I visited a start-up that has a small household appliance almost ready to ship. To save on the mould, its black polypropylene cover comes out without the four slots it needs. They want a pneumatic press cell that pierces them, so that the first few hundred units can reach users. One cell goes to them and one to their moulder; plan on two a year.

**The cover**
- The wall is 2.5 mm, the rim 212 x 62 mm outside and the height 163 mm. The ends lean out to 277 mm overall.
- Each of the four sides gets one round-ended slot, 18 x 6 mm, lying level at mid-side, its centre 7 mm above the rim.
- A bead 2.5 mm proud runs up each end, starting 16.5 mm beside the centre line.
- Everything more than 20 mm above the rim shows and must not be scratched.
- A larger opening is planned at both ends, so they want 4 kN of push there.

**Use**
- One person loads by hand, 800 covers a shift. All four slots must be done within 6 s of pressing start.
- They want an open front, with no door to work for each part. Safety distance is to ISO 13855, and nothing may drop if the air fails.

**Site**
- Dry indoor assembly room, with air at 0.55 MPa and 120 V. The shared circuit has 120 W left for us.
- The marked bay is 1,600 mm wide and 1,000 mm deep, feet and cords included.
- The table must stand 800 mm high, level with the packing bench.
- The floor allows 300 kg.

The price aim is 45,000 dollars a cell. We are a small automation builder: two machines won't pay for casting patterns or moulds, and one fitter does the assembly.

## Design

**What one slot costs in force**

The slot's edge is 43 mm long. I take 30 MPa as the shear strength of polypropylene. A flat-faced punch then needs 43 x 2.5 x 30 = 3.2 kN. If the nose has a roof-shaped point, with each flank at 60 degrees to the stroke, only about 25 mm of edge cuts at once, and the force falls to 1.9 kN. The two flanks are alike, so their side forces cancel. That matters because the punch overhangs its guide.

At 0.55 MPa an 82.6 mm bore gives 5,359 mm² x 0.55 = 2.95 kN. That is enough for the pointed punch and too little for the flat one. It also misses the 4 kN wanted at the ends, so those two cylinders get a 101.6 mm bore and 4.46 kN. The price of this is that nearly every moving piece exists in two sizes.

**Four punches around one nest**

The cheapest layout has one slide, with the operator turning the cover. Each side then takes 0.71 s for a clamp to come down 141.5 mm at 200 mm/s, 0.38 s each way for a 38 mm slide stroke at 100 mm/s, and 0.71 s to release. Four sides take 8.7 s before any turning, which misses 6 s.

The second option is one vertical cylinder that drives four punches through 45-degree wedges. It must supply 2 x 4 + 2 x 1.9 = 11.8 kN even without friction, which is a 165 mm bore. From above it would have to straddle the cover, and from below it would fill the space where the slugs fall.

I choose four horizontal cylinders in a cross, 1,100 x 806 mm, with two smaller ones pressing down from a bridge. The moves add up to 0.71 + 3 x 0.38 + 0.71 = 2.6 s, even with the end pair and the side pair working in turn.

If the cross stands square to the table, the operator reaches over a cylinder. Turned 45 degrees, it leaves a clear gap between two arms, but the long arms' corners then stand 453 mm from the centre and the cell grows to about 1,040 mm deep. At 35 degrees the corners stand at 389 mm. An 820 mm table holds them, and the gap still faces almost straight forward.

The table top is 1,370 x 820 x 16 mm in 6061 aluminium and weighs about 48 kg. In steel it would weigh 141 kg and take the cell well past 300 kg. It lies on a bench welded from 35 mm square tube with a 3 mm wall.

The price aim settles the frame of the cross. A casting would need a pattern paid for by two machines, so I use sawn flat bar, 105 x 24 mm, drilled. The two long bars are ground S235. The four short ones are milled 6061, because in steel they would weigh 16 kg more and take the cell to 303 kg. The cylinders are bought, with centre-line lugs that sit on the bars' top edges. Two 8 mm dowels carry each cylinder's thrust: 4,460 / (2 x 50.3) = 44 MPa in shear.

**Keeping a punch inside 0.2 mm**

The punch enters its die window with 0.2 mm all round. Each slide runs in a C45 way block that is screwed between the bars and also sets their spacing. Ball rails would run more freely, but I would still need a ground block there to carry them.

The block's floor has a 6 mm phosphor-bronze liner. The slide is C45, induction-hardened and ground, and cast-iron keepers hold down its flanges. An O1 gib, set by two screws, takes the side play down to 0.04 mm. The worst case is the short slide, which is guided over 94 mm with its punch tip 86 mm ahead: 0.04 x (94 + 86) / 94 = 0.08 mm at the tip. The 0.04 mm of room under the keepers lets the tip rise as much.

Way blocks and nest riser stand on the same table surface, so their ground or milled heights set punch to die. The rod pushes 105 mm above the table and the nose cuts at 111 mm. That 6 mm offset puts only 27 N·m on a long slide at full thrust.

Rod and slide meet in a turned button that floats 1 mm across in a T-slot, so the cylinder cannot steer the punch. Punch depth is set at the rod thread, 2 mm either way. The piston stops on the cylinder head after a cushion.

Punches and dies are hardened O1. A punch sits in a seat 1 mm wider than itself and is centred with shims before its M6 screws are tightened. The cover drops over three dies, 206 x 56 mm together, whose top edges taper to lead it in, and its long sides stand on 4 mm ledges. Slugs fall through die, riser and table.

On the return, a steel fork just outside the wall strips the cover from each punch. Its prongs span 30 mm, so they pass beside the bead, and they end 12 mm above the rim, below the surface that shows.

**Pressing down from the bridge**

Two guided cylinders of 32 mm bore give 442 N each and carry acetal pads, because steel would mark the top. Their stroke is 175 mm. Raised, the pads stand 286 mm above the nest, which leaves 123 mm over a cover as it is lifted on.

The bridge is 6061 bar. Its beam, 64 x 25 mm and 685 mm long, bends with about 107 N·m, or 8 MPa through the screw holes.

**Air, wiring and the open front**

Air passes a lock-out valve, a filter-regulator and two dump valves in series, then three valves, one for each pair of cylinders. Tubes rise through 32 mm holes in the table to speed controls on the ports. Reed switches report both ends of each slide's stroke, and whether a pad is up or on a cover, through a junction box under the table. The cabinet stands under the table on two bars. Its 24 V supply feeds the controls through a 4 A fuse.

Mesh closes three sides. For the front, two-hand buttons would protect the operator but not a colleague, so I fit a light curtain with 14 mm resolution. I add up 12 ms for the curtain, 15 for the relay, 25 for the valves and 28 for run-down: 80 ms. ISO 13855 then asks 2,000 mm/s x 0.08 s = 160 mm.

The gap that closes at the right arm's jam nut lies only about 165 mm behind the beams, too little to spare on an estimated time. So folded covers of 2 mm aluminium, each held by four M5 screws, bridge the rod gaps of the right and front arms. The nearest gap still open is where the front slide runs under the edge of its cover, about 235 mm behind the beams.

Over a guard that ended at 1,476 mm an arm could reach the pads, and a flat roof there would strike the hold-downs, which stand 1,508 mm high. The mesh therefore rises to 1,532 mm. On it lies a roof of 2 mm aluminium sheet, with its front edge folded down to the curtain's top beam.

A check valve in the line to the pads' lower ports holds back 0.05 MPa. That lifts with 35 N against about 10 N of pad. The trapped air has to be bled by a button before service.

**Building it**

The bench is welded first, then drilled to the table's pattern and painted. The rear half of the cross goes down on dowels, the long way blocks stand against it, and the front half closes on them. Across the long channel only the rear half is located, so nothing fights the way blocks for width. The nest follows as a unit, then liners, gibs, slides, keepers and punches. Each cylinder is lowered with its button into the T-slot, and lifts out the same way for new seals. On the right and front arms the rod cover goes on after the cylinder and comes off before it. Bridge, air set, cabinet and guard follow, and the roof is screwed on when the curtain is in.

**Against the brief**

- Four slots, 18 x 6 mm: to be tested on real covers, for burr and position. Any unevenness of the table between way block and riser comes straight out of the 0.2 mm gap, so the heights must be measured there and evened out with shims.
- 4 kN at the ends: by calculation 4.46 kN less about 0.15 kN of friction, or 4.3 kN, up to 28 mm of stroke, where the cushion starts. That is close for a guessed friction and takes 0.51 MPa at the piston, so the push must be measured; if it falls short, the bore must grow. Today's slot is all but through by then. A wider point of the same angle would still be cutting, so the larger opening needs a longer punch, with die and stripper to match, drawn once the buyer gives its size, and is to be tested.
- 6 s: 2.6 s of movement; valve delays, and the time that pressure takes to build behind the meter-in speed controls, come on top. They have to be worked out, then tested.
- 800 covers a shift: the pace is met, as an eight-hour shift leaves 36 s a cover; wear of ways and punches is to be tested.
- No scratches above 20 mm: the forks end at 12 mm and the pads are acetal; to be tested.
- Bay: met with the cord stowed, 1,430 x 912 mm over feet, button box and cord. For the cord and air hose in use, the buyer must say where socket and air point are. The roof closes the top of the guard, so the cord hangs on a hook welded outside its right side.
- Table height 800 mm: met, with adjustable feet.
- 300 kg: about 287 kg by estimate (cross 124, table 48, bench 42, the rest 73); to be weighed.
- 120 V and 120 W: met; I expect about 1.3 A at 24 V, or 31 W, plus the supply's own losses.
- ISO 13855: the nearest pad is 282 mm behind the beams and the nearest open gap that closes about 235 mm, against 160 mm asked. The stopping time is an estimate and must be measured before anyone uses the cell. The roof closes the way over the guard.
- Nothing drops without air: missed as yet. By calculation the trapped air holds the pads at first; whether it still does after a night of slow leakage is to be tested. Air that can leak is no lasting support, so tension springs must pull each pad up with more than its 10 N; they take a little off its push. Their rate over the 175 mm stroke, their anchors and their room beside tubes and switches have to be worked out.
- 45,000 dollars: not costed. Sawn bar and tube, bought cylinders and the lack of any pattern serve it; the two sizes of arm and the cylinder heads, made to order, work against it. Parts and hours must be priced before release.
- One fitter: the table weighs 48 kg and each half of the cross about 30 kg, so both need a hoist; how to sling them is still to be settled.

The model below still lacks the pad springs. They must be in it before it is released.

design.py (build123d, millimetres) builds the pieces and their assembly, and ends with product, the parts list, where each made piece names the folder of its shop programs. Its other words: bodies: what moves as one, the first standing still; joins: how the copies of a body hold; joints: a tree, each at 0 in the pose drawn; stops: copies that meet at the end of a range; cables: drawn only; order: each copy with the way it comes from, and how far; show: about six seconds of the product at work; carries: the load of its use; yearly: how many are made in a year; spec: the ratings, loads, sizes and flows of such a product; drives: what moves each axis; tools: tool points with their payload. Part 1 of 4:

FILE: design.py
"""Four-slide pneumatic press cell with two hold-downs.

The cross has its own frame: u along the long arms, v along the short arms, h up from the table.
In the frame of an arm, x runs outward from the nest, y across and z up from the table.
"""
import math
from functools import cache
from typing import NamedTuple

from build123d import *


# ---------------------------------------------------------------- sizes

# Bench
TOP = 800  # working height
TOP_L, TOP_W, TOP_T = 1370, 820, 16
TUBE, TUBE_WALL, TUBE_R = 35, 3, 5
LEG_X, LEG_Y = (TOP_L - TUBE) / 2, (TOP_W - TUBE) / 2
LEG_FOOT = 118
LEG_L = TOP - TOP_T - LEG_FOOT
RAIL_L, SIDE_RAIL_L = TOP_L - 2 * TUBE, TOP_W - 2 * TUBE
TOP_RAIL_Z, LOW_RAIL_Z = TOP - TOP_T - TUBE / 2, LEG_FOOT + 1.5 * TUBE
TOP_SCREWS_X, TOP_SCREWS_Y = (-550, 0, 550), (-250, 250)
FOOT_BLOCK_L = 45
FOOT_PLATE_L, FOOT_PLATE_W, FOOT_PLATE_T, FOOT_PLATE_R = 90, 45, 10, 4
FOOT_PLATE_EDGE = FOOT_PLATE_W / 2
FOOT_D, FOOT_STEM = 70, 150  # levelling foot
BAR_W, BAR_T, BARS_X = 90, 6, (410, 590)  # the second bar lies under the cabinet
BAR_TOP = LOW_RAIL_Z + TUBE / 2 + BAR_T

# Guard
GUARD_H = 732  # the roof clears the hold-downs
ANGLE, ANGLE_T = 20, 3
GUARD_POST_W, GUARD_POST_RETURN, GUARD_POST_T, GUARD_POST_BEND, GUARD_POST_R = 66, 60, 3, 3, 4
GUARD_REAR_L, GUARD_SIDE_L = TOP_L - 2 * ANGLE, TOP_W - ANGLE - GUARD_POST_RETURN
GUARD_SIDE_Y = (GUARD_POST_RETURN - ANGLE) / 2
GUARD_SCREW_IN = 12
ROOF_T, ROOF_BEND, ROOF_LIP, ROOF_W = 2, 3, 66, TOP_W + 6  # one folded sheet, whose front edge hangs down to the curtain's top beam
HOOK_Y, HOOK_REACH, HOOK_RISE, HOOK_W, HOOK_T = 105, 40, 20, 12, 3  # for the stowed mains cord
GUARD_STRIP_W, GUARD_STRIP_L = 60, GUARD_H - 2 * ANGLE
MESH_ACROSS, MESH_ALONG, MESH_STRAND, MESH_T = 23.5, 55.5, 3, 1.8
MESH_ROWS, MESH_REAR, MESH_SIDE = 13, 28, 33
GUARD_FOOT_W, GUARD_FOOT_T, GUARD_FOOT_SCREWS = 54, 8, (17, 40)  # welded into each front post
GUARD_FOOT_SEAM, GUARD_FOOT_BACK = 26, 9  # its far corners are cut back to clear the mesh
CURTAIN_W, CURTAIN_D, CURTAIN_L, CURTAIN_Z = 46, 50, 660, 12  # light curtain behind each post, length
CURTAIN_DEAD, CURTAIN_LEAD_Z = 4, 58  # the lowest beam lies 16 above the table
LENS_Y, LENS_W = -18, 8  # the lenses lie at the housings' front edge, so that the beams pass 10 in front of the right arm's corner
CURTAIN_IN, CURTAIN_SCREW_IN, CURTAIN_SCREWS_Z = 40, 35, (56, 660)
CURTAIN_HOLE_X, CURTAIN_HOLE_Y, CURTAIN_HOLE_D = 627, -335, 23  # a lead passes with its connector on

# Cross
CROSS_X, CROSS_Y, CROSS_TURN = -14, -1, -35
PLATE_H, PLATE_T, PLATE_EDGE = 105, 24, 1
STROKE = 38  # the piston ends it on the cylinder's head, in the line of thrust
PLAY, LIFT = 0.04, 0.04  # side play of slides (set by the gib) and of dies, and the room under the keepers
WAY_H, WAY_FLOOR, WAY_WALL = 95, 77, 18  # box way between the plates
WAY_LEG_W, WAY_LEG_H = 12, 50  # it stands on the top like the nest's riser, which fixes the height of punch to die
WAY_SCREW_H, GIB_SCREW_H, GIB_HOLE = 65, 89, 7
LINER_T, LINER_GAP, OIL_W, OIL_DEPTH = 6, 0.2, 4, 0.6
GIB_T, GIB_GAP, GIB_DIMPLE = 4, 0.5, 1
GIB_ROOM = GIB_T + GIB_GAP
KEEPER_W, KEEPER_T, KEEPER_SCREW_IN = 24, 10, 6.5
SLIDE_Z = WAY_FLOOR + LINER_T
SLIDE_H, SLIDE_CHAMFER, FLANGE_W = 37, 4, 7
FLANGE_H = WAY_H - WAY_FLOOR - LINER_T - LIFT
GIB_H = FLANGE_H - 0.2
TAIL_NOTCH, SEAT_R = 30, 5
PUNCH_W, PUNCH_T, PUNCH_HEEL_R, NECK_W, NECK_L, NECK_TAPER, NECK_R = 40, 12, 6, 20, 32, 14, 10
# A punch pierces a round-ended slot. Its tip is a symmetric roof-top that takes no side thrust, and 25 of the slot's 43 mm of edge cut at once at the most:
# in 2.5 mm polypropylene they take 1.9 kN; the short cylinders give 2.9 kN and the long ones 4.5 kN.
NOSE_W, NOSE_H, NOSE_L, NOSE_ROOT = 18, 6, 27, 0.5
NOSE_LAND, NOSE_BEVEL, CUT_GAP = 0.5, 60, 0.2  # the upright ridge, each flank's angle to the stroke, and the gap all round
NOSE_Z = SLIDE_Z + SLIDE_H - PUNCH_T + NOSE_H / 2
PUNCH_HOLE, SEAT_W = 7, PUNCH_W + 1  # the punch is centred in its die with shims before its screws are tightened
NEST_L, NEST_W, DIE_T, DIE_R, CENTRE_DIE_L = 206, 56, 22, 8, 64
END_DIE_L = (NEST_L - CENTRE_DIE_L) / 2
DIE_LEAD, DIE_TAPER = 3, 30  # lead-in that centres the cover
DIE_LEAD_H = DIE_LEAD / math.tan(math.radians(DIE_TAPER))
WINDOW_W, WINDOW_H, WINDOW_L = NOSE_W + 2 * CUT_GAP, NOSE_H + 2 * CUT_GAP, 11
CHUTE_D, CHUTE_IN, DROP_D = 22, 15.5, 23  # the slugs drop through die, riser and top into a box on the floor
LEDGE, RISER_H, RISER_SLOT = 4, 104, 4  # the cover's rim stands on the ledge
RISER_L, RISER_W = NEST_L + 2 * LEDGE, NEST_W + 2 * LEDGE
DIE_Z = RISER_H - RISER_SLOT
STRIPPER_Z, STRIPPER_H, STRIPPER_W, STRIPPER_T, STRIPPER_FLARE = 80, 36, 48, 6, 2  # a fork outside the cover's wall at each punch
FORK_W, FORK_GAP, STRIPPER_SCREW_X, STRIPPER_SCREW_H = 30, 1, 15, 89  # the fork passes inside the cover's bead
DOWEL_D, DOWEL_IN, DOWEL_PRESS, DOWEL_PLAY, DOWEL_SLOT = 8, 14, 0.02, 0.03, 11  # a second dowel stands in a slot, so that none binds
TUBE_HOLE_D = 32


class Arm(NamedTuple):
    """Sizes of one pair of arms, measured outward from the nest."""
    name: str
    half: float  # half the outside width of the channel
    end: float
    bore: float
    barrel: float
    square: float  # head and cap
    ties: float  # between tie rods
    head: float  # the head's front face
    head_t: float
    cap_t: float
    head_lug: float
    cap_lug: float
    lug_screws: tuple
    lug_dowel: float
    way: float  # middle of the way block
    way_l: float
    way_screws: float  # to each side of that middle
    gib_screws: float
    slide: float  # front face of the slide, drawn back
    slide_l: float
    body_l: float
    seat_l: float
    tip: float  # tip of the punch, drawn back
    punch_screws: tuple  # from the heel of the punch, and across
    coupler_d: float
    coupler_flats: float
    foot_screws: tuple  # from under the top plate
    rod_cover: float  # the rod cover's end toward the nest
    rod_cover_screws: tuple

    @property
    def gap(self):
        return self.half - PLATE_T

    @property
    def flange(self):
        return self.gap - WAY_WALL

    @property
    def body(self):
        return self.flange - FLANGE_W

    @property
    def length(self):
        return self.end - self.head

    @property
    def punch_l(self):
        return self.slide + self.seat_l - self.tip


LONG = Arm("Long", half=90, end=550, bore=101.6, barrel=108, square=124, ties=92, head=393, head_t=46, cap_t=33, head_lug=52, cap_lug=52,
           lug_screws=(416, 534), lug_dowel=436, way=207, way_l=178, way_screws=69, gib_screws=57, slide=155, slide_l=166, body_l=166,
           seat_l=63, tip=127, punch_screws=((-13, 0), (-40, 0)), coupler_d=40, coupler_flats=36, foot_screws=(170, 460),
           rod_cover=275, rod_cover_screws=(300, 370))
SHORT = Arm("Short", half=76, end=403, bore=82.6, barrel=89, square=102, ties=78, head=260, head_t=40, cap_t=28, head_lug=40, cap_lug=37,
            lug_screws=(274, 390), lug_dowel=291, way=163, way_l=138, way_screws=58, gib_screws=32, slide=138, slide_l=94, body_l=66,
            seat_l=36, tip=52, punch_screws=((-9, -11), (-9, 11), (-27, -11), (-27, 11)), coupler_d=32, coupler_flats=27, foot_screws=(155, 350),
            rod_cover=176, rod_cover_screws=(210, 245))
SHORT_PLATE_L = SHORT.end - LONG.half
JOINT_SCREWS_H, JOINT_DOWEL_H = (30, 80), 50  # short plates to long plates
FOOT_DOWEL_U, RISER_DOWEL_U, RISER_SCREW_U = 315, 34, 58

# Tie-rod cylinders: inch bores, rods and tie rods; heads and centre-line lugs are made to order by the cylinder's maker
LUG_T, TIE_D, TIE_PITCH, TIE_NUT_AF, TIE_NUT_T = 18, 9.5, 1.058, 14.3, 8.3  # tie rods 3/8-24 UNF
ROD_D, ROD_OUT, ROD_THREAD = 25.4, 14, 28  # M20 x 1.5 rod end
GLAND_D, GLAND_OUT, GLAND_IN, RETAINER_D = 38, 8, 20, 60
SPIGOT, SEAL_W, SEAL_DEPTH, FACE_SEAL_DEPTH = 3, 6, 6, 1.5
SQUEEZE, LIP = 0.35, 0.5  # how far static seals and lips, drawn free, stand out of their room
PORT_D, QUARTER_D, PORT_PITCH, PORT_BACK = 16.66, 13.16, 1.337, 13  # G3/8 and G1/4 to ISO 228
ELBOW_RISE, ELBOW_REACH = 24, 24
CUSHION_D, CUSHION_L, CUSHION_SEAL_D, CUSHION_SEAL_W = 32, 13, 40, 3  # the cushion catches the slide as its punch breaks through
NEEDLE_RECESS, NEEDLE_D, NEEDLE_PITCH, NEEDLE_L, NEEDLE_PASSAGE = 12, 6, 0.5, 18, 3

# Couplers: a button on each rod floats in a T-slot of its slide. The punch's depth is set at the rod's thread, behind the way; on the right and front arms the rod cover comes off for it.
BUTTON_D, BUTTON_T, STEM_D, LIP_T = 26, 12, 16, 8
FLOAT, END_FLOAT, T_SLOT_W = 1, 0.2, 40  # across the rod and along it
BUTTON_IN = LIP_T + END_FLOAT + BUTTON_T
COUPLER_EDGE, COUPLER_FLAT_L, COUPLER_SOCKET = 1, 10, 19
JAM_NUT_T, ADJUST = 10, 2
ROD_COVER_H, ROD_COVER_T, ROD_COVER_BEND, ROD_COVER_GAP = 25, 2, 2, 2  # over the rod gaps of the right and front arms; it ends this gap before the head

# Bridge
POST_U, POST_W, POST_T, BRIDGE_H = 355, 70, 13, 572
POST_SCREWS_H, SPACER_SCREWS_H = (20, 67), (517, 562)
POST_FOOT_W, POST_FOOT_T, POST_FOOT_SCREW = 36, 6, 26
POST_L = BRIDGE_H - POST_FOOT_T
BEAM_H, BEAM_T = 64, 25
BEAM_Z, BEAM_L = BRIDGE_H - BEAM_H, 2 * POST_U - BEAM_T
BEAM_SCREWS_Z = (20, 44)

# Hold-downs
HOLD_U, HOLD_Z, HOLD_STROKE = (-84, 126), 467, 175
HOLD_W, HOLD_D, HOLD_L = 82, 42, 234
HOLD_BORE, HOLD_ROD, GUIDE_X, GUIDE_D, BUSH_D, BUSH_L = 32, 12, 29, 12, 16, 22
HOLD_GLAND_L, HOLD_PISTON_L = 20, 22
HOLD_GROOVE, HOLD_SEALS_Z, HOLD_MAGNET_Z = 4, (2, 9), 16  # two cups back to back
HOLD_PORT_X, HOLD_PORTS_Z, HOLD_PORT_D, HOLD_PORT_PITCH = 16, (16, 222), 9.73, 0.907  # G1/8 to ISO 228
HOLD_SLOT_X, HOLD_SWITCHES_Z, HOLD_SWITCH_L = 4, (61, 198), 26  # the lower switch is made while the pad clamps a cover, and not over an empty nest
HOLD_SCREW_X, HOLD_SCREWS_Z = 18, (56, 90)
SMALL_RISE, SMALL_REACH = 14, 15
TOOL_PLATE_T, TOOL_PLATE_GAP = 11, 1
PAD_L, PAD_W, PAD_H, PAD_R, PAD_CHAMFER, PAD_TAPER, PAD_SCREW_X = 88, 48, 47, 8, 6, 30, 15
PAD_Z = HOLD_Z - TOOL_PLATE_GAP - TOOL_PLATE_T - PAD_H
BEAM_V = (HOLD_D + BEAM_T) / 2

# Air set
AIR_X, AIR_Y, AIR_Z = 41, -350, 635
AIR_SPACERS_X, AIR_VALVE_X, AIR_INLET_X, AIR_TOP_X, AIR_OUTLET_X = (-42, 42), -79, -135, 70, 120
GAUGE_D, GAUGE_Z, GAUGE_DEPTH = 40, -6, 26
PANEL_X, PANEL_Y, PANEL_W, PANEL_H, PANEL_FLANGE, PANEL_T, PANEL_BEND = 37, -295, 184, 297, 48, 5, 7
PANEL_R = 5
COIL_X, COIL_Z, COIL_OUT, COIL_IN = 30, 603, 118, 83
SWITCH_X, SWITCH_Z, SWITCH_SLEEVE = 50, 566, 14  # pressure switch behind the filter bowl
UNIONS_X, UNIONS_Y, UNION_DROP = (-75, -25, 25, 75), 230, 16
CLIP_DROP, CLIPS_LEFT, CLIPS_REAR, CLIPS_RIGHT = 7, -625, 352, 636  # the curtain's leads run in clips under the top
JUNCTION_X, JUNCTION_Y, JUNCTION_L, JUNCTION_T = -30, -95, 150, 22
REGULATOR_V, REGULATOR_H, REGULATOR_SLOPE = 77, 540, 23
TIE_MOUNT_U, TIE_MOUNT_H, TIE_MOUNT_W, TIE_MOUNT_T = -530, 39, 19, 4

SUPPLY, LINE, FEED, SMALL_LINE, LEAD = 12, 10, 8, 6, 3  # tubes and sensor leads, across

# Controls
BRACKET_W, BRACKET_DROP, BRACKET_REACH, BRACKET_T, BRACKETS_X = 28, 102, 72, 6, (324, 473)
BOX_X, BOX_Y, BOX_L, BOX_W, BOX_BASE_H, BOX_LID_H, BOX_SCREW_OFF = 408, -450, 166, 68, 24, 38, 9
BOX_Z = TOP - TOP_T - BRACKET_DROP + BRACKET_T
BUTTONS_X, BUTTON_HOLE = (-40, -10, 20, 50), 22.3  # 22 mm operators to IEC 60947-5-1
CABINET_X, CABINET_Y, CABINET_SIDE, CABINET_D, DOOR_D, CABINET_WALL, SKID_T = 442, -5, 500, 162, 18, 1.5, 3
CABINET_Z = BAR_TOP + SKID_T + CABINET_SIDE / 2
SKIDS_Y = 119
MOUNT_SIDE, MOUNT_T, MOUNT_OFF, MOUNT_SCREWS = 440, 4, 14, 205
DIN_L, DIN_W, DIN_H, DIN_ROWS, DIN_SCREWS = 380, 35, 7.5, (140, 0, -140), 178  # rail to EN 60715
MANIFOLD_Z, MANIFOLD_Y, VALVE_PITCH, SUPPLY_Z = 376, 17, 30, -80
DUMPS_Z, MONITOR_LEAD_Z = (-58, -88), -118  # two dump valves in series

# ---------------------------------------------------------------- holes

WAY = {"+X": Vector(1, 0, 0), "-X": Vector(-1, 0, 0), "+Y": Vector(0, 1, 0), "-Y": Vector(0, -1, 0), "+Z": Vector(0, 0, 1), "-Z": Vector(0, 0, -1)}
PITCH = {4: 0.7, 5: 0.8, 6: 1, 8: 1.25, 10: 1.5, 16: 2, 20: 2.5}
CLEARANCE = {4: 4.5, 5: 5.5, 6: 6.6, 8: 9, 10: 11}
COUNTERBORE = {5: 9.5, 6: 13}  # M6 with a washer
WASHER = {5: (5.3, 10, 1), 6: (6.4, 12, 1.6)}
HEAD = {4: 7, 5: 8.5, 6: 10, 8: 13, 10: 16}
KEY = {4: 3, 5: 4, 6: 5, 8: 6, 10: 8}
FLATS = {5: 8, 16: 24, 20: 30}
MOUTH, DRILL_POINT, REAM_STOCK = 0.4, 140, 0.2
BOTTOM = (Align.CENTER, Align.CENTER, Align.MIN)
SIDES = (-1, 1)


class Holes(NamedTuple):
    """Like holes in one face: drill, tap, ream, flat, counterbore or countersink."""
    kind: str
    size: float
    face: str
    at: list
    depth: float
    blind: bool = False
    sunk: float = 0  # how far a screw's seat lies under the face
    fine: float = 0  # pitch, if not coarse

    @property
    def pitch(self):
        return self.fine or PITCH[self.size]

    @property
    def drill(self):
        if self.kind == "tap":
            return round(self.size - self.pitch + 0.01, 1)
        if self.kind == "ream":
            return round(self.size - REAM_STOCK, 1)
        return CLEARANCE[self.size] if self.kind.startswith("counter") else self.size

    @property
    def drill_depth(self):
        return self.depth + (2.5 * self.pitch if self.kind == "tap" else 0.5)

    @property
    def mouth(self):
        """Across the countersink, or the chamfer at the hole's mouth."""
        return round(2.24 * self.size + 2 * self.sunk if self.kind == "countersink" else self.size + 2 * MOUTH, 2)


def facing(point, way):
    """A place whose z axis points along way."""
    return Plane(Vector(point), z_dir=WAY.get(way, way) if isinstance(way, str) else way).location


def half_section(*points):
    """The half section (r, z) of a round piece."""
    with BuildSketch(Plane.XZ) as section:
        Polygon(*points, align=None)
    return section.sketch


def outline(corners, plane=Plane.XY):
    """A sketch through corners (x, y, radius)."""
    with BuildSketch(plane) as shape:
        Polygon(*[c[:2] for c in corners], align=None)
        for x, y, r in corners:
            if r:
                fillet(shape.vertices().sort_by_distance((x, y, 0))[0], r)
    return shape.sketch


def rectangle(x0, x1, y0, y1, r=0):
    return [(x0, y0, r), (x1, y0, r), (x1, y1, r), (x0, y1, r)]


def oblong(length, width, x=0, y=0):
    """The corners of a round-ended slot along x."""
    return rectangle(x - length / 2, x + length / 2, y - width / 2, y + width / 2, width / 2)


def cutter(holes):
    """The room that one hole takes, under z = 0."""
    r = holes.drill / 2 if holes.kind.startswith("counter") else holes.size / 2
    mouth = {"countersink": [(holes.mouth / 2, 0), (r, r - holes.mouth / 2)],
             "counterbore": [(COUNTERBORE.get(holes.size, 0) / 2, 0), (COUNTERBORE.get(holes.size, 0) / 2, -holes.sunk), (r, -holes.sunk)],
             "flat": [(r, 0)]}.get(holes.kind, [(r + MOUTH, 0), (r, -MOUTH)])
    floor = [(0, -holes.depth)]
    if holes.blind and holes.kind in ("tap", "ream"):
        pilot = holes.drill / 2
        floor = [(pilot, -holes.depth), (pilot, -holes.drill_depth), (0, -holes.drill_depth - pilot / math.tan(math.radians(DRILL_POINT / 2)))]
    with BuildPart(mode=Mode.PRIVATE) as room:
        revolve(half_section((0, 0), *mouth, (r, -holes.depth), *floor), Axis.Z)
    return room.part


def drill(table):
    """Cuts a table of holes into the piece that is being built."""
    for holes in table.values():
        room = cutter(holes)
        with Locations(*[facing(p, holes.face) for p in holes.at]):
            add(room, mode=Mode.SUBTRACT)


def block(x0, x1, y0, y1, z0, z1, mode=Mode.ADD):
    with Locations((min(x0, x1), min(y0, y1), min(z0, z1))):
        Box(abs(x1 - x0), abs(y1 - y0), abs(z1 - z0), align=Align.MIN, mode=mode)


def boss(start, way, d, length, mode=Mode.ADD):
    with Locations(facing(start, way)):
        Cylinder(d / 2, length, align=BOTTOM, mode=mode)


def hexagon(flats, z=0, plane=Plane.XY):
    with BuildSketch(plane.offset(z)) as shape:
        RegularPolygon(flats / 2, 6, major_radius=False)
    return shape.sketch


def ring(inside, outside, z0, z1):
    return half_section((inside / 2, z0), (outside / 2, z0), (outside / 2, z1), (inside / 2, z1))


# ---------------------------------------------------------------- frames

CROSS_ON_TOP = Pos(CROSS_X, CROSS_Y, 0) * Rot(0, 0, CROSS_TURN)
CROSS = Pos(0, 0, TOP) * CROSS_ON_TOP
ARM_TURNS = {"right": 0, "left": 180, "rear": 90, "front": 270}
ARM = {side: CROSS * Rot(0, 0, turn) for side, turn in ARM_TURNS.items()}
PAIR = {LONG: ("right", "left"), SHORT: ("rear", "front")}
SIZE = {side: arm for arm, sides in PAIR.items() for side in sides}
TUBE_HOLES = {"right": (440, 145), "left": (490, 186), "rear": (200, -150), "front": (360, -135)}  # in each arm's frame
BRIDGE_HOLE = (345, 150)


def spot(place, *point):
    return (place * Pos(*point)).position


def toward(place, *way):
    return spot(place, *way) - place.position


def seats(places, holes, proud=0):
    """Where the screws or pins of a row of holes sit, on each of these copies."""
    return [place * facing(p, holes.face) * Pos(0, 0, proud - holes.sunk) for place in places for p in holes.at]


def on_top(points, z=TOP_T, turn=0):
    """Points of the cross, or of an arm, in the top plate's own frame."""
    return [tuple(spot(CROSS_ON_TOP * Rot(0, 0, turn), x, y, z)) for x, y in points]


# ---------------------------------------------------------------- bench

RIVET_NUT_D, RIVET_NUT_L, RIVET_NUT_PLAIN = 9, 12, 5.5  # M6, small head, as set
RAIL_HOLES = {"top": Holes("drill", RIVET_NUT_D, "+Z", [(x, 0, TUBE / 2) for x in TOP_SCREWS_X], TUBE_WALL)}
FRONT_RAIL_HOLES = {**RAIL_HOLES, "brackets": Holes("drill", RIVET_NUT_D, "-Y", [(x, -TUBE / 2, -4) for x in BRACKETS_X], TUBE_WALL)}
SIDE_RAIL_HOLES = {"top": Holes("drill", RIVET_NUT_D, "+Z", [(y, 0, TUBE / 2) for y in TOP_SCREWS_Y], TUBE_WALL)}  # on the low rails they vent the tube
LOW_RAIL_HOLES = {"bars": Holes("drill", RIVET_NUT_D, "+Z", [(x, 0, TUBE / 2) for x in BARS_X], TUBE_WALL)}
FOOT_PLATE_HOLES = {"foot": Holes("tap", 16, "+Z", [(0, 0, FOOT_PLATE_T)], FOOT_PLATE_T)}
FOOT_PLATE_OUTLINE = rectangle(-FOOT_PLATE_EDGE, FOOT_PLATE_L - FOOT_PLATE_EDGE, -FOOT_PLATE_EDGE, FOOT_PLATE_EDGE, FOOT_PLATE_R)
BAR_HOLES = {"rails": Holes("drill", CLEARANCE[6], "+Z", [(0, s * LEG_Y, BAR_T) for s in SIDES], BAR_T),
             "cabinet": Holes("tap", 6, "+Z", [(0, CABINET_Y + s * SKIDS_Y, BAR_T) for s in SIDES], BAR_T)}


def square_tube(length, table):
    with BuildPart() as tube:
        with BuildSketch(Plane.YZ):
            RectangleRounded(TUBE, TUBE, TUBE_R)
            RectangleRounded(TUBE - 2 * TUBE_WALL, TUBE - 2 * TUBE_WALL, TUBE_R - TUBE_WALL, mode=Mode.SUBTRACT)
        extrude(amount=length / 2, both=True)
        drill(table)
    return tube.part


@cache
def make_leg():
    return square_tube(LEG_L, {})


@cache
def make_front_rail():
    return square_tube(RAIL_L, FRONT_RAIL_HOLES)


@cache
def make_rear_rail():
    return square_tube(RAIL_L, RAIL_HOLES)


@cache
def make_side_rail():
    return square_tube(SIDE_RAIL_L, SIDE_RAIL_HOLES)


@cache
def make_low_rail():
    return square_tube(RAIL_L, LOW_RAIL_HOLES)


@cache
def make_foot_block():
    return square_tube(FOOT_BLOCK_L, {})


@cache
def make_foot_plate():
    with BuildPart() as plate:
        extrude(outline(FOOT_PLATE_OUTLINE), FOOT_PLATE_T)
        drill(FOOT_PLATE_HOLES)
    return plate.part


@cache
def make_cabinet_bar():
    with BuildPart() as bar:
        Box(BAR_W, TOP_W, BAR_T, align=BOTTOM)
        drill(BAR_HOLES)
    return bar.part


@cache
def make_levelling_foot():
    with BuildPart() as foot:
        revolve(half_section((0, 0), (FOOT_D / 2, 0), (FOOT_D / 2, 6), (14, 20), (8, 20), (8, FOOT_STEM - 1), (7, FOOT_STEM), (0, FOOT_STEM)), Axis.Z)
        extrude(hexagon(FLATS[16], 20), 10)
    return foot.part


# ---------------------------------------------------------------- guard

GUARD_REAR_HOLES = {"top": Holes("drill", CLEARANCE[6], "+Z", [(x, GUARD_SCREW_IN, ANGLE_T) for x in (-600, -200, 200, 600)], ANGLE_T)}
GUARD_SIDE_HOLES = {"top": Holes("drill", CLEARANCE[6], "+Z", [(x, GUARD_SCREW_IN, ANGLE_T) for x in (-320, 0, 320)], ANGLE_T)}
GUARD_REAR_RAIL_HOLES = {"roof": Holes("tap", 5, "-Z", [(x, y, 0) for x, y, _ in GUARD_REAR_HOLES["top"].at], ANGLE_T)}
GUARD_SIDE_RAIL_HOLES = {"roof": Holes("tap", 5, "-Z", [(x, y, 0) for x, y, _ in GUARD_SIDE_HOLES["top"].at], ANGLE_T)}
GUARD_ROOF_HOLES = {
    "rear": Holes("drill", CLEARANCE[5], "+Z", [(x, ROOF_W - y, 0) for x, y, _ in GUARD_REAR_HOLES["top"].at], ROOF_T),
    "sides": Holes("drill", CLEARANCE[5], "+Z", [(s * (TOP_L / 2 - y), ROOF_W - TOP_W / 2 + GUARD_SIDE_Y + x, 0) for s in SIDES
        for x, y, _ in GUARD_SIDE_HOLES["top"].at], ROOF_T)}
CURTAIN_HOLES = {"post": Holes("tap", 5, "-Y", [(CURTAIN_IN - CURTAIN_SCREW_IN, -CURTAIN_D / 2, z - CURTAIN_Z) for z in CURTAIN_SCREWS_Z], 10, blind=True)}


GUARD_FOOT_OUTLINE = [(0, 0, GUARD_POST_BEND + 1), (GUARD_FOOT_SEAM, 0, 0), (GUARD_FOOT_W, GUARD_FOOT_BACK, 0), (GUARD_FOOT_W, GUARD_FOOT_W, 5),
                      (GUARD_FOOT_BACK, GUARD_FOOT_W, 0), (0, GUARD_FOOT_SEAM, 0)]
GUARD_FOOT_HOLES = {"top": Holes("countersink", 8, "+Z", [(*GUARD_FOOT_SCREWS[::s], GUARD_FOOT_T) for s in SIDES], GUARD_FOOT_T, sunk=0.2)}


@cache
def make_guard_foot():
    with BuildPart() as foot:
        extrude(outline(GUARD_FOOT_OUTLINE), GUARD_FOOT_T)
        drill(GUARD_FOOT_HOLES)
    return foot.part


def steel_angle(length, table):
    with BuildPart() as angle:
        with BuildSketch(Plane.YZ):
            Rectangle(ANGLE, ANGLE_T, align=Align.MIN)
            Rectangle(ANGLE_T, ANGLE, align=Align.MIN)
        extrude(amount=length / 2, both=True)
        drill(table)
    return angle.part


@cache
def make_guard_corner():
    return steel_angle(GUARD_H, {})


@cache
def make_guard_rear_sill():
    return steel_angle(GUARD_REAR_L, GUARD_REAR_HOLES)


@cache
def make_guard_rear_rail():
    return steel_angle(GUARD_REAR_L, GUARD_REAR_RAIL_HOLES)


@cache
def make_guard_side_sill():
    return steel_angle(GUARD_SIDE_L, GUARD_SIDE_HOLES)


@cache
def make_guard_side_rail():
    return steel_angle(GUARD_SIDE_L, GUARD_SIDE_RAIL_HOLES)


@cache
def make_guard_strip():
    with BuildPart() as strip:
        Box(GUARD_STRIP_W, ANGLE_T, GUARD_STRIP_L)
    return strip.part


def folded_section(along, across, t, bend):
    """An L of sheet with its outer corner at the origin."""
    return [(0, 0, bend + t), (along, 0, 0), (along, t, 0), (t, t, bend), (t, across, 0), (0, across, 0)]


@cache
def make_guard_roof():
    """The origin is the outer corner of its front fold."""
    with BuildPart() as roof:
        section = [(y, -z, r) for y, z, r in folded_section(ROOF_W, ROOF_LIP, ROOF_T, ROOF_BEND)]
        extrude(outline(section, Plane.YZ), TOP_L / 2, both=True)
        drill(GUARD_ROOF_HOLES)
    return roof.part


@cache
def make_cord_hook():
    """A bent strip, welded to the guard by its end at x = 0."""
    with BuildPart() as hook:
        section = [(HOOK_REACH - x, z, r) for x, z, r in folded_section(HOOK_REACH, HOOK_RISE, HOOK_T, HOOK_T)]
        extrude(outline(section, Plane.XZ), HOOK_W / 2, both=True)
    return hook.part


@cache
def make_left_guard_post():
    with BuildPart() as post:
        extrude(outline(folded_section(GUARD_POST_W, GUARD_POST_RETURN, GUARD_POST_T, GUARD_POST_BEND)), GUARD_H)
        fillet(post.edges().filter_by(Axis.Y).group_by(Axis.X)[-1], GUARD_POST_R)
        with Locations(*[facing((CURTAIN_SCREW_IN, 0, z), "-Y") for z in CURTAIN_SCREWS_Z]):
            Hole(CLEARANCE[5] / 2, GUARD_POST_T)
    return post.part


@cache
def make_right_guard_post():
    with BuildPart() as post:
        add(make_left_guard_post())
        mirror(about=Plane.YZ, mode=Mode.REPLACE)
    return post.part


@cache
def make_mesh(columns):
    """Flattened expanded steel, the long way of the diamonds upright."""
    strand = MESH_STRAND * math.hypot(MESH_ACROSS, MESH_ALONG)
    wide, high = (MESH_ACROSS - strand / MESH_ALONG) / 2, (MESH_ALONG - strand / MESH_ACROSS) / 2
    diamond = Face(Wire.make_polygon([(wide, 0), (0, high), (-wide, 0), (0, -high)]))
    with BuildPart() as mesh:
        with BuildSketch(Plane.XZ):
            Rectangle(columns * MESH_ACROSS, MESH_ROWS * MESH_ALONG)
            with GridLocations(MESH_ACROSS, MESH_ALONG, columns + 1, MESH_ROWS + 1):
                add(diamond, mode=Mode.SUBTRACT, clean=False)
            with GridLocations(MESH_ACROSS, MESH_ALONG, columns, MESH_ROWS):
                add(diamond, mode=Mode.SUBTRACT, clean=False)
        extrude(amount=MESH_T, clean=False)
    return mesh.part


@cache
def make_light_curtain(hand):
    """Sender (hand -1, left) or receiver, with its lens strip toward the opening."""
    with BuildPart() as curtain:
        extrude(outline(rectangle(-CURTAIN_W / 2, CURTAIN_W / 2, -CURTAIN_D / 2, CURTAIN_D / 2, 3)), CURTAIN_L)
        block(-hand * CURTAIN_W / 2, -hand * (CURTAIN_W / 2 - 1), LENS_Y - LENS_W / 2, LENS_Y + LENS_W / 2, CURTAIN_DEAD, CURTAIN_L - CURTAIN_DEAD,
              Mode.SUBTRACT)
        boss((0, CURTAIN_D / 2, CURTAIN_LEAD_Z), "+Y", 12, 3)
        drill(curtain_holes(hand))
    return curtain.part


def curtain_holes(hand):
    return {name: holes._replace(at=[(hand * x, y, z) for x, y, z in holes.at]) for name, holes in CURTAIN_HOLES.items()}


# ---------------------------------------------------------------- cross

def pressed_dowels(face, at):
    return Holes("ream", DOWEL_D - DOWEL_PRESS, face, at, DOWEL_IN + 1, blind=True)


def side_holes(arm, xs):
    """The holes that every arm has through and into its plates; xs turns a distance from the nest into places on the plate."""
    face, top = -PLATE_T / 2, PLATE_H
    return {"way": Holes("drill", CLEARANCE[10], "-Y", [(x, face, WAY_SCREW_H) for s in SIDES for x in xs(arm.way + s * arm.way_screws)], PLATE_T),
            "gib": Holes("drill", GIB_HOLE, "-Y", [(x, face, GIB_SCREW_H) for s in SIDES for x in xs(arm.way + s * arm.gib_screws)], PLATE_T),
            "lugs": Holes("tap", 10, "+Z", [(x, 0, top) for at in arm.lug_screws for x in xs(at)], 20, blind=True),
            "lug dowels": pressed_dowels("+Z", [(x, 0, top) for x in xs(arm.lug_dowel)]),
            "rod cover": Holes("tap", 5, "+Z", [(x, 0, top) for at in arm.rod_cover_screws for x in xs(at)], 12, blind=True),
            "foot": Holes("tap", 10, "-Z", [(x, 0, 0) for at in arm.foot_screws for x in xs(at)], 22, blind=True)}


JOINT_U = SHORT.half - PLATE_T / 2
LONG_PLATE_HOLES = {
    **side_holes(LONG, lambda x: (-x, x)),
    "foot dowels": pressed_dowels("-Z", [(s * FOOT_DOWEL_U, 0, 0) for s in SIDES]),
    "joint": Holes("drill", CLEARANCE[8], "-Y", [(s * JOINT_U, -PLATE_T / 2, z) for s in SIDES for z in JOINT_SCREWS_H], PLATE_T),
    "joint dowels": Holes("ream", DOWEL_D + DOWEL_PLAY, "-Y", [(s * JOINT_U, -PLATE_T / 2, JOINT_DOWEL_H) for s in SIDES], PLATE_T),
    "posts": Holes("tap", 8, "-Y", [(s * POST_U, -PLATE_T / 2, z) for s in SIDES for z in POST_SCREWS_H], PLATE_T)}
SHORT_PLATE_HOLES = {
    **side_holes(SHORT, lambda x: (x - LONG.half,)),
    "joint": Holes("tap", 8, "-X", [(0, 0, z) for z in JOINT_SCREWS_H], 19, blind=True),
    "joint dowel": pressed_dowels("-X", [(0, 0, JOINT_DOWEL_H)])}
LONG_PLATE_OUTLINE = rectangle(-LONG.end, LONG.end, 0, PLATE_H)
SHORT_PLATE_OUTLINE = rectangle(0, SHORT_PLATE_L, 0, PLATE_H)


def channel_plate(corners, table):
    with BuildPart() as plate:
        extrude(outline(corners, Plane.XZ), PLATE_T / 2, both=True)
        chamfer(plate.faces().filter_by(Axis.Y).edges(), PLATE_EDGE)
        drill(table)
    return plate.part


@cache
def make_long_plate():
    return channel_plate(LONG_PLATE_OUTLINE, LONG_PLATE_HOLES)


@cache
def make_short_plate():
    return channel_plate(SHORT_PLATE_OUTLINE, SHORT_PLATE_HOLES)


def keeper_screws(arm):
    return [s * (arm.way_l / 2 - 12) for s in (-1, 0, 1)]


def liner_screws(arm):
    return [s * (arm.way_l / 2 - 20) for s in SIDES]


def oil_grooves(arm):
    return [s * arm.way_l / 6 for s in (-1, 0, 1)]


def liner_half(arm):
    return arm.flange + GIB_ROOM / 2 - LINER_GAP


def way_holes(arm):
    def side(face, s):
        return Holes("tap", 10, face, [(e * arm.way_screws, s * arm.gap, WAY_SCREW_H) for e in SIDES], 19, blind=True)
    return {"gib side": side("-Y", -1), "fixed side": side("+Y", 1),
            "gib": Holes("tap", 6, "-Y", [(s * arm.gib_screws, -arm.gap, GIB_SCREW_H) for s in SIDES], WAY_WALL - GIB_ROOM),
            "keepers": Holes("tap", 5, "+Z", [(x, s * (arm.gap - KEEPER_SCREW_IN), WAY_H) for s in SIDES for x in keeper_screws(arm)], 10, blind=True),
            "liner": Holes("tap", 5, "+Z", [(x, -GIB_ROOM / 2, WAY_FLOOR) for x in liner_screws(arm)], 9, blind=True)}


def way_block(arm):
    """The slide runs against the +y wall; the gib lies along the other. The block is the spacer that sets the width of its channel."""
    with BuildPart() as way:
        Box(arm.way_l, 2 * arm.gap, WAY_H, align=BOTTOM)
        block(-arm.way_l / 2, arm.way_l / 2, -arm.flange - GIB_ROOM, arm.flange, WAY_FLOOR, WAY_H, Mode.SUBTRACT)
        block(-arm.way_l / 2, arm.way_l / 2, WAY_LEG_W - arm.gap, arm.gap - WAY_LEG_W, 0, WAY_LEG_H, Mode.SUBTRACT)
        drill(way_holes(arm))
    return way.part


def liner_holes(arm):
    return {"way": Holes("countersink", 5, "+Z", [(x, 0, LINER_T) for x in liner_screws(arm)], LINER_T, sunk=0.5)}


def liner(arm):
    with BuildPart() as strip:
        Box(arm.way_l, 2 * liner_half(arm), LINER_T, align=BOTTOM)
        with BuildSketch(Plane.XY.offset(LINER_T)):
            with Locations(*[(x, 0) for x in oil_grooves(arm)]):
                SlotCenterToCenter(2 * arm.body, OIL_W, rotation=90)
        extrude(amount=-OIL_DEPTH, mode=Mode.SUBTRACT)
        drill(liner_holes(arm))
    return strip.part


def gib_holes(arm):
    return {"dimples": Holes("flat", CLEARANCE[6], "+Z", [(s * arm.gib_screws, GIB_SCREW_H - SLIDE_Z, GIB_T) for s in SIDES], GIB_DIMPLE, blind=True)}


def gib(arm):
    with BuildPart() as strip:
        extrude(outline(rectangle(-arm.way_l / 2, arm.way_l / 2, 0, GIB_H)), GIB_T)
        drill(gib_holes(arm))
    return strip.part


def keeper_holes(arm):
    return {"way": Holes("counterbore", 5, "+Z", [(x, 0, KEEPER_T) for x in keeper_screws(arm)], KEEPER_T, sunk=5.5)}


def keeper_outline(arm):
    return rectangle(-arm.way_l / 2, arm.way_l / 2, KEEPER_SCREW_IN - KEEPER_W, KEEPER_SCREW_IN)


def keeper(arm):
    with BuildPart() as bar:
        extrude(outline(keeper_outline(arm)), KEEPER_T)
        drill(keeper_holes(arm))
    return bar.part


def slide_outline(arm):
    """The short slide has two tails that carry its guide on past the coupler."""
    half, n = arm.flange - PLAY / 2, TAIL_NOTCH / 2
    notch = [(arm.slide_l, -n, 0), (arm.body_l, -n, SEAT_R), (arm.body_l, n, SEAT_R), (arm.slide_l, n, 0)] if arm.body_l < arm.slide_l else []
    return [(0, -half, 0), (arm.slide_l, -half, 0), *notch, (arm.slide_l, half, 0), (0, half, 0)]


def seat_outline(arm):
    return [(0, -SEAT_W / 2, 0), (arm.seat_l, -SEAT_W / 2, SEAT_R), (arm.seat_l, SEAT_W / 2, SEAT_R), (0, SEAT_W / 2, 0)]


T_SLOT_DEPTH = SLIDE_Z + SLIDE_H - PLATE_H + BUTTON_D / 2 + FLOAT
T_SLOT_T, T_SLOT_MOUTH = BUTTON_T + END_FLOAT, STEM_D + 2 * FLOAT


def slide_holes(arm):
    return {"punch": Holes("tap", 6, "+Z", [(arm.seat_l + x, y, SLIDE_H - PUNCH_T) for x, y in arm.punch_screws], 10, blind=True)}


def slide(arm):
    with BuildPart() as ram:
        extrude(outline(slide_outline(arm)), FLANGE_H)
        block(0, arm.body_l, -arm.body, arm.body, 0, SLIDE_H)
        chamfer(ram.edges().filter_by(Axis.X).group_by(Axis.Z)[-1], SLIDE_CHAMFER)
        extrude(outline(seat_outline(arm), Plane.XY.offset(SLIDE_H)), -PUNCH_T, mode=Mode.SUBTRACT)
        with BuildSketch(Plane.XY.offset(SLIDE_H)):
            with Locations((arm.body_l - LIP_T - T_SLOT_T / 2, 0)):
                SlotOverall(T_SLOT_W, T_SLOT_T, rotation=90)
            with Locations((arm.body_l - LIP_T / 2, 0)):
                Rectangle(LIP_T, T_SLOT_MOUTH)
        extrude(amount=-T_SLOT_DEPTH, mode=Mode.SUBTRACT)
        drill(slide_holes(arm))
    return ram.part


def punch_outline(arm):
    tip, shank, neck = -arm.punch_l, PUNCH_W / 2, NECK_W / 2
    side = [(tip, neck, 0), (tip + NECK_L, neck, NECK_R), (tip + NECK_L + NECK_TAPER, shank, NECK_R), (0, shank, PUNCH_HEEL_R)]
    return [(x, -y, r) for x, y, r in side] + side[::-1]


def punch_holes(arm):
    return {"slide": Holes("drill", PUNCH_HOLE, "+Z", [(x, y, PUNCH_T) for x, y in arm.punch_screws], PUNCH_T)}


def punch(arm):
    tip, run = -arm.punch_l, (NECK_W - NOSE_LAND) / 2 / math.tan(math.radians(NOSE_BEVEL))
    with BuildPart(mode=Mode.PRIVATE) as round_nose:
        with BuildSketch(Plane.YZ.offset(tip)):
            with Locations((0, NOSE_H / 2)):
                Rectangle(PUNCH_W, PUNCH_W)
                SlotOverall(NOSE_W, NOSE_H, mode=Mode.SUBTRACT)
        extrude(amount=NOSE_L)
        fillet(round_nose.faces().sort_by(Axis.X)[-1].inner_wires()[0].edges(), NOSE_ROOT)
    with BuildPart() as blade:
        extrude(outline(punch_outline(arm)), PUNCH_T)
        add(round_nose.part, mode=Mode.SUBTRACT)
        for s in SIDES:
            flank = [(tip, s * NOSE_LAND / 2, 0), (tip + run, s * NECK_W / 2, 0), (tip, s * NECK_W / 2, 0)]
            extrude(outline(flank), PUNCH_T, both=True, mode=Mode.SUBTRACT)
        drill(punch_holes(arm))
    return blade.part


def coupler_length(arm):
    """From the slide to the jam nut."""
    return arm.head - ROD_OUT - ADJUST - JAM_NUT_T - arm.slide - arm.body_l


def coupler_holes(arm):
    return {"rod": Holes("tap", 20, "+Z", [(0, 0, coupler_length(arm))], COUPLER_SOCKET, blind=True, fine=1.5)}


def coupler(arm):
    """z = 0 lies in the slide's rear face."""
    length, r, button, edge = coupler_length(arm), arm.coupler_d / 2, BUTTON_D / 2, COUPLER_EDGE
    with BuildPart() as knob:
        revolve(half_section((0, -BUTTON_IN), (button - edge, -BUTTON_IN), (button, edge - BUTTON_IN), (button, BUTTON_T - BUTTON_IN),
                             (STEM_D / 2, BUTTON_T - BUTTON_IN), (STEM_D / 2, FLOAT), (r - edge, FLOAT), (r, FLOAT + edge), (r, length - edge),
                             (r - edge, length), (0, length)), Axis.Z)
        for s in SIDES:
            block(s * arm.coupler_flats / 2, s * r, -r, r, length - COUPLER_FLAT_L, length, Mode.SUBTRACT)
        drill(coupler_holes(arm))
    return knob.part


@cache
def make_long_way():
    return way_block(LONG)


@cache
def make_short_way():
    return way_block(SHORT)


@cache
def make_long_liner():
    return liner(LONG)


@cache
def make_short_liner():
    return liner(SHORT)


@cache
def make_long_gib():
    return gib(LONG)


@cache
def make_short_gib():
    return gib(SHORT)


@cache
def make_long_keeper():
    return keeper(LONG)


@cache
def make_short_keeper():
    return keeper(SHORT)


@cache
def make_long_slide():
    return slide(LONG)


@cache
def make_short_slide():
    return slide(SHORT)


@cache
def make_long_punch():
    return punch(LONG)


@cache
def make_short_punch():
    return punch(SHORT)


@cache
def make_long_coupler():
    return coupler(LONG)


@cache
def make_short_coupler():
    return coupler(SHORT)


def rod_cover_middle(arm):
    return (arm.rod_cover + arm.head - ROD_COVER_GAP) / 2


def rod_cover_holes(arm):
    return {"plates": Holes("drill", CLEARANCE[5], "+Z", [(x - rod_cover_middle(arm), s * (arm.half - PLATE_T / 2), ROD_COVER_T) for s in SIDES
        for x in arm.rod_cover_screws], ROD_COVER_T)}


def rod_cover(arm):
    """Folded sheet from the slide's rear end to the cylinder's head; z = 0 lies on the plates."""
    web, edge, high, t, bend = arm.gap - 2, arm.half - 2, ROD_COVER_H, ROD_COVER_T, ROD_COVER_BEND
    half = [(web - t, high - t, bend), (web - t, 0, bend + t), (edge, 0, 0), (edge, t, 0), (web, t, bend), (web, high, bend + t)]
    with BuildPart() as cover:
        extrude(outline(half + [(-y, z, r) for y, z, r in half[::-1]], Plane.YZ), rod_cover_middle(arm) - arm.rod_cover, both=True)
        drill(rod_cover_holes(arm))
    return cover.part


@cache
def make_long_rod_cover():
    return rod_cover(LONG)


@cache
def make_short_rod_cover():
    return rod_cover(SHORT)


DIE_HALF = (NEST_W - PLAY) / 2
END_DIE_OUTLINE = [(0, -DIE_HALF, 0), (END_DIE_L, -DIE_HALF, DIE_R), (END_DIE_L, DIE_HALF, DIE_R), (0, DIE_HALF, 0)]
CENTRE_DIE_OUTLINE = rectangle(-CENTRE_DIE_L / 2, CENTRE_DIE_L / 2, -DIE_HALF, DIE_HALF)
END_WINDOWS = {"+X": (END_DIE_L, 0, NOSE_Z - DIE_Z)}
CENTRE_WINDOWS = {face: (0, s * DIE_HALF, NOSE_Z - DIE_Z) for face, s in (("-Y", -1), ("+Y", 1))}
CHUTES = [*[(s * (NEST_L / 2 - CHUTE_IN), 0) for s in SIDES], *[(0, s * (NEST_W / 2 - CHUTE_IN)) for s in SIDES]]
END_DIE_HOLES = {"riser": Holes("drill", CLEARANCE[6], "+Z", [(16, 0, DIE_T)], DIE_T),
                 "chute": Holes("drill", CHUTE_D, "+Z", [(END_DIE_L - CHUTE_IN, 0, DIE_T)], DIE_T)}
CENTRE_DIE_HOLES = {"riser": Holes("drill", CLEARANCE[6], "+Z", [(s * 18, 0, DIE_T) for s in SIDES], DIE_T),
                    "chutes": Holes("drill", CHUTE_D, "+Z", [(x, y, DIE_T) for x, y in CHUTES if y], DIE_T)}
DIE_SCREWS_U = [p[0] for p in CENTRE_DIE_HOLES["riser"].at] + [s * (CENTRE_DIE_L / 2 + p[0]) for s in SIDES for p in END_DIE_HOLES["riser"].at]
RISER_HOLES = {
    "dies": Holes("tap", 6, "+Z", [(x, 0, DIE_Z) for x in DIE_SCREWS_U], 12, blind=True),
    "chutes": Holes("drill", DROP_D, "+Z", [(x, y, DIE_Z) for x, y in CHUTES], DIE_Z),
    "foot": Holes("tap", 10, "-Z", [(s * RISER_SCREW_U, 0, 0) for s in SIDES], 22, blind=True),
    "foot dowels": pressed_dowels("-Z", [(s * RISER_DOWEL_U, 0, 0) for s in SIDES]),
    **{f"{side} stripper": Holes("tap", 5, face, [(end * RISER_L / 2, s * STRIPPER_SCREW_X, STRIPPER_SCREW_H) for s in SIDES], 8, blind=True)
       for side, face, end in (("left", "-X", -1), ("right", "+X", 1))},
    **{f"{side} stripper": Holes("tap", 5, face, [(s * STRIPPER_SCREW_X, end * RISER_W / 2, STRIPPER_SCREW_H) for s in SIDES], 8, blind=True)
       for side, face, end in (("front", "-Y", -1), ("rear", "+Y", 1))}}
FORK_R, FORK_FOOT = NOSE_H / 2 + FORK_GAP, RISER_H - STRIPPER_Z
STRIPPER_HALF = [(STRIPPER_W / 2, 0, 2), (STRIPPER_W / 2, FORK_FOOT - (STRIPPER_W - FORK_W) / 2, 2), (FORK_W / 2, FORK_FOOT, FORK_R),
                 (FORK_W / 2, STRIPPER_H, 0), (NOSE_W / 2 + FORK_GAP, STRIPPER_H, 0), (NOSE_W / 2 + FORK_GAP, NOSE_Z - FORK_R - STRIPPER_Z, FORK_R)]
STRIPPER_OUTLINE = STRIPPER_HALF + [(-x, y, r) for x, y, r in STRIPPER_HALF[::-1]]
STRIPPER_HOLES = {"riser": Holes("countersink", 5, "+Z", [(s * STRIPPER_SCREW_X, STRIPPER_SCREW_H - STRIPPER_Z, STRIPPER_T) for s in SIDES], STRIPPER_T,
                                 sunk=0.2)}


@cache
def make_nest_riser():
    with BuildPart() as riser:
        Box(RISER_L, RISER_W, RISER_H, align=BOTTOM)
        block(-RISER_L / 2, RISER_L / 2, -NEST_W / 2, NEST_W / 2, DIE_Z, RISER_H, Mode.SUBTRACT)
        drill(RISER_HOLES)
    return riser.part


@cache
def make_stripper():
    """Holds the cover's wall while the punch draws out; z = 0 lies on the riser, and y points up."""
    with BuildPart() as fork:
        extrude(outline(STRIPPER_OUTLINE), STRIPPER_T)
        chamfer(fork.edges().group_by(Axis.Y)[-1].group_by(Axis.Z)[0], STRIPPER_FLARE)
        drill(STRIPPER_HOLES)
    return fork.part


def window_plane(face, at):
    return Plane(at, x_dir=WAY["+Z"].cross(WAY[face]), z_dir=WAY[face])


def die(corners, butts, windows, table):
    """The ends at butts lie against other dies; all other top edges lead the cover in."""
    with BuildPart() as insert:
        extrude(outline(corners), DIE_T)
        top = insert.faces().sort_by(Axis.Z)[-1]
        chamfer([edge for edge in top.edges() if round(edge.center().X, 2) not in butts], DIE_LEAD, DIE_LEAD_H, reference=top)
        for face, at in windows.items():
            with BuildSketch(window_plane(face, at)):
                SlotOverall(WINDOW_W, WINDOW_H)
            extrude(amount=-WINDOW_L, mode=Mode.SUBTRACT)
        drill(table)
    return insert.part


@cache
def make_end_die():
    return die(END_DIE_OUTLINE, [0], END_WINDOWS, END_DIE_HOLES)


@cache
def make_centre_die():
    return die(CENTRE_DIE_OUTLINE, [s * CENTRE_DIE_L / 2 for s in SIDES], CENTRE_WINDOWS, CENTRE_DIE_HOLES)


# ---------------------------------------------------------------- tie-rod cylinders: z runs from the head's face toward the cap, y up

def tie_rod_spots(arm):
    return [(i * arm.ties / 2, j * arm.ties / 2) for i in SIDES for j in SIDES]


def ports_z(arm):
    return arm.head_t - PORT_BACK, arm.length - arm.cap_t / 2


def port_holes(arm, z):
    return {"port": Holes("tap", PORT_D, "+Y", [(0, arm.square / 2, z)], 10, fine=PORT_PITCH)}


def lug_holes(arm, size, at):
    return Holes("drill", size, "+Y", [(s * (arm.half - PLATE_T / 2), LUG_T, at - arm.head) for s in SIDES], LUG_T)


def piston_span(arm):
    back = arm.length - arm.cap_t - SPIGOT
    return arm.head_t + SPIGOT + STROKE, back


def piston_grooves(arm):
    front, back = piston_span(arm)
    return front + 3, (front + back - SEAL_W) / 2, back - 3 - SEAL_W


def end_block(arm, z0, z1, lugs, tube_face, way, port_z):
    """What head and cap share: the square, its lugs on the centre line, the spigot, the seal groove and the port."""
    block(-arm.square / 2, arm.square / 2, -arm.square / 2, arm.square / 2, z0, z1)
    for s in SIDES:
        block(s * arm.square / 2, s * arm.half, 0, LUG_T, *lugs)
    boss((0, 0, tube_face), (0, 0, way), arm.bore, SPIGOT)
    revolve(ring(arm.bore + 0.8, arm.barrel - 0.8, tube_face, tube_face - FACE_SEAL_DEPTH * way), Axis.Z, mode=Mode.SUBTRACT)
    for x, y in tie_rod_spots(arm):
        boss((x, y, z0), "+Z", TIE_D + 0.5, z1 - z0, Mode.SUBTRACT)
    boss((0, 0, port_z), "+Y", 12, arm.square / 2, Mode.SUBTRACT)
    drill(port_holes(arm, port_z))

@cache
def make_head(arm):
    with BuildPart() as head:
        end_block(arm, 0, arm.head_t, (0, arm.head_lug), arm.head_t, 1, ports_z(arm)[0])
        revolve(half_section((0, 0), (RETAINER_D / 2, 0), (RETAINER_D / 2, 6), (GLAND_D / 2, 6), (GLAND_D / 2, GLAND_IN), (17, GLAND_IN),
                (17, arm.head_t + SPIGOT), (0, arm.head_t + SPIGOT)),
                Axis.Z, mode=Mode.SUBTRACT)
        revolve(ring(CUSHION_D, CUSHION_SEAL_D, arm.head_t - CUSHION_SEAL_W, arm.head_t), Axis.Z, mode=Mode.SUBTRACT)
        for d, depth in ((NEEDLE_RECESS, 3), (NEEDLE_D, NEEDLE_L), (NEEDLE_PASSAGE, arm.head_t + SPIGOT)):
            boss((0, arm.ties / 2, 0), "+Z", d, depth, Mode.SUBTRACT)
        drill({"screws": lug_holes(arm, CLEARANCE[10], arm.lug_screws[0])})
        with BuildSketch(Plane.XZ):
            with Locations((PLATE_T / 2 - arm.half, arm.lug_dowel - arm.head)):
                Circle((DOWEL_D + DOWEL_PLAY) / 2)
            with Locations((arm.half - PLATE_T / 2, arm.lug_dowel - arm.head)):
                SlotOverall(DOWEL_SLOT, DOWEL_D + DOWEL_PLAY)
        extrude(amount=-DOWEL_IN, mode=Mode.SUBTRACT)
    return head.part


@cache
def make_cushion_needle(arm):
    tip = ports_z(arm)[0] + 10
    with BuildPart() as needle:
        revolve(half_section((0, 1), (NEEDLE_D / 2, 1), (NEEDLE_D / 2, NEEDLE_L), (NEEDLE_PASSAGE / 2, NEEDLE_L), (NEEDLE_PASSAGE / 2, tip - 5), (0, tip)), Axis.Z)
        extrude(hexagon(NEEDLE_D / 2, 1), 3, mode=Mode.SUBTRACT)
    return needle.part


@cache
def make_cap(arm):
    face = arm.length - arm.cap_t
    with BuildPart() as cap:
        end_block(arm, face, arm.length, (arm.length - arm.cap_lug, arm.length), face, -1, ports_z(arm)[1])
        boss((0, 0, face - SPIGOT), "+Z", 34, arm.cap_t - 3, Mode.SUBTRACT)
        drill({"screws": lug_holes(arm, CLEARANCE[10], arm.lug_screws[1])})
    return cap.part


@cache
def make_ring(inside, outside, length):
    """Barrels, bushings, plain seals and magnets."""
    with BuildPart() as tube:
        revolve(ring(inside, outside, 0, length), Axis.Z)
    return tube.part


@cache
def make_lip_seal(inside, outside, width):
    """A U-cup that opens toward +z."""
    a, b, lips = inside / 2, outside / 2, 0.9 * width
    with BuildPart() as seal:
        revolve(half_section((a + LIP, 0), (b - LIP, 0), (b + LIP, lips - 1), (b + LIP, lips), (b - 1, lips), ((a + b) / 2, width / 2),
                             (a + 1, lips), (a - LIP, lips), (a - LIP, lips - 1)), Axis.Z)
    return seal.part


@cache
def make_barrel_seal(arm):
    return make_ring(arm.bore + 2.4, arm.barrel - 2.4, FACE_SEAL_DEPTH + SQUEEZE)


@cache
def make_bushing_seal():
    return make_ring(GLAND_D - 4, GLAND_D + 2 * SQUEEZE, 1.8)


@cache
def make_tie_rod(arm):
    with BuildPart() as rod:
        boss((0, 0, -TIE_NUT_T - 2), "+Z", TIE_D, arm.length + 2 * TIE_NUT_T + 4)
        chamfer(rod.edges().filter_by(GeomType.CIRCLE), 0.8)
    return rod.part


@cache
def make_gland():
    """The rod's bushing, with a groove for the wiper and one for the rod seal."""
    with BuildPart() as gland:
        r, bore = GLAND_D / 2, ROD_D / 2 + 0.03
        revolve(half_section((bore, -GLAND_OUT), (r - 1, -GLAND_OUT), (r, 1 - GLAND_OUT), (r, 3), (r + 3, 3), (r + 3, 6), (r, 6), (r, GLAND_IN),
                (bore, GLAND_IN)), Axis.Z)
        for z in (-6, 0):
            revolve(ring(ROD_D, ROD_D + 8, z, z + 4), Axis.Z, mode=Mode.SUBTRACT)
        revolve(ring(GLAND_D - 4, GLAND_D, 12, 14.5), Axis.Z, mode=Mode.SUBTRACT)
    return gland.part


@cache
def make_retainer():
    with BuildPart() as retainer:
        revolve(half_section((GLAND_D / 2, 0), (RETAINER_D / 2, 0), (RETAINER_D / 2, 6), (GLAND_D / 2 + 3, 6), (GLAND_D / 2 + 3, 3), (GLAND_D / 2, 3)), Axis.Z)
    return retainer.part


@cache
def make_piston(arm):
    front, back = piston_span(arm)
    with BuildPart() as piston:
        revolve(ring(20, arm.bore - 0.2, front, back), Axis.Z)
        revolve(half_section((ROD_D / 2, front), (CUSHION_D / 2, front), (CUSHION_D / 2, front - CUSHION_L), (CUSHION_D / 2 - 1, front - CUSHION_L - SPIGOT),
                             (ROD_D / 2, front - CUSHION_L - SPIGOT)), Axis.Z)
        for z in piston_grooves(arm):
            revolve(ring(arm.bore - 2 * SEAL_DEPTH, arm.bore, z, z + SEAL_W), Axis.Z, mode=Mode.SUBTRACT)
    return piston.part


@cache
def make_piston_rod(arm):
    front, back = piston_span(arm)
    tip = -ROD_OUT - ROD_THREAD
    with BuildPart() as rod:
        revolve(half_section((0, tip), (9, tip), (10, tip + 1), (10, -ROD_OUT), (ROD_D / 2, -ROD_OUT), (ROD_D / 2, front), (10, front), (10, back), (0, back)),
                Axis.Z)
        for s in SIDES:
            block(s * 11, s * ROD_D, -ROD_D, ROD_D, -ROD_OUT, 5 - ROD_OUT, Mode.SUBTRACT)
    return rod.part
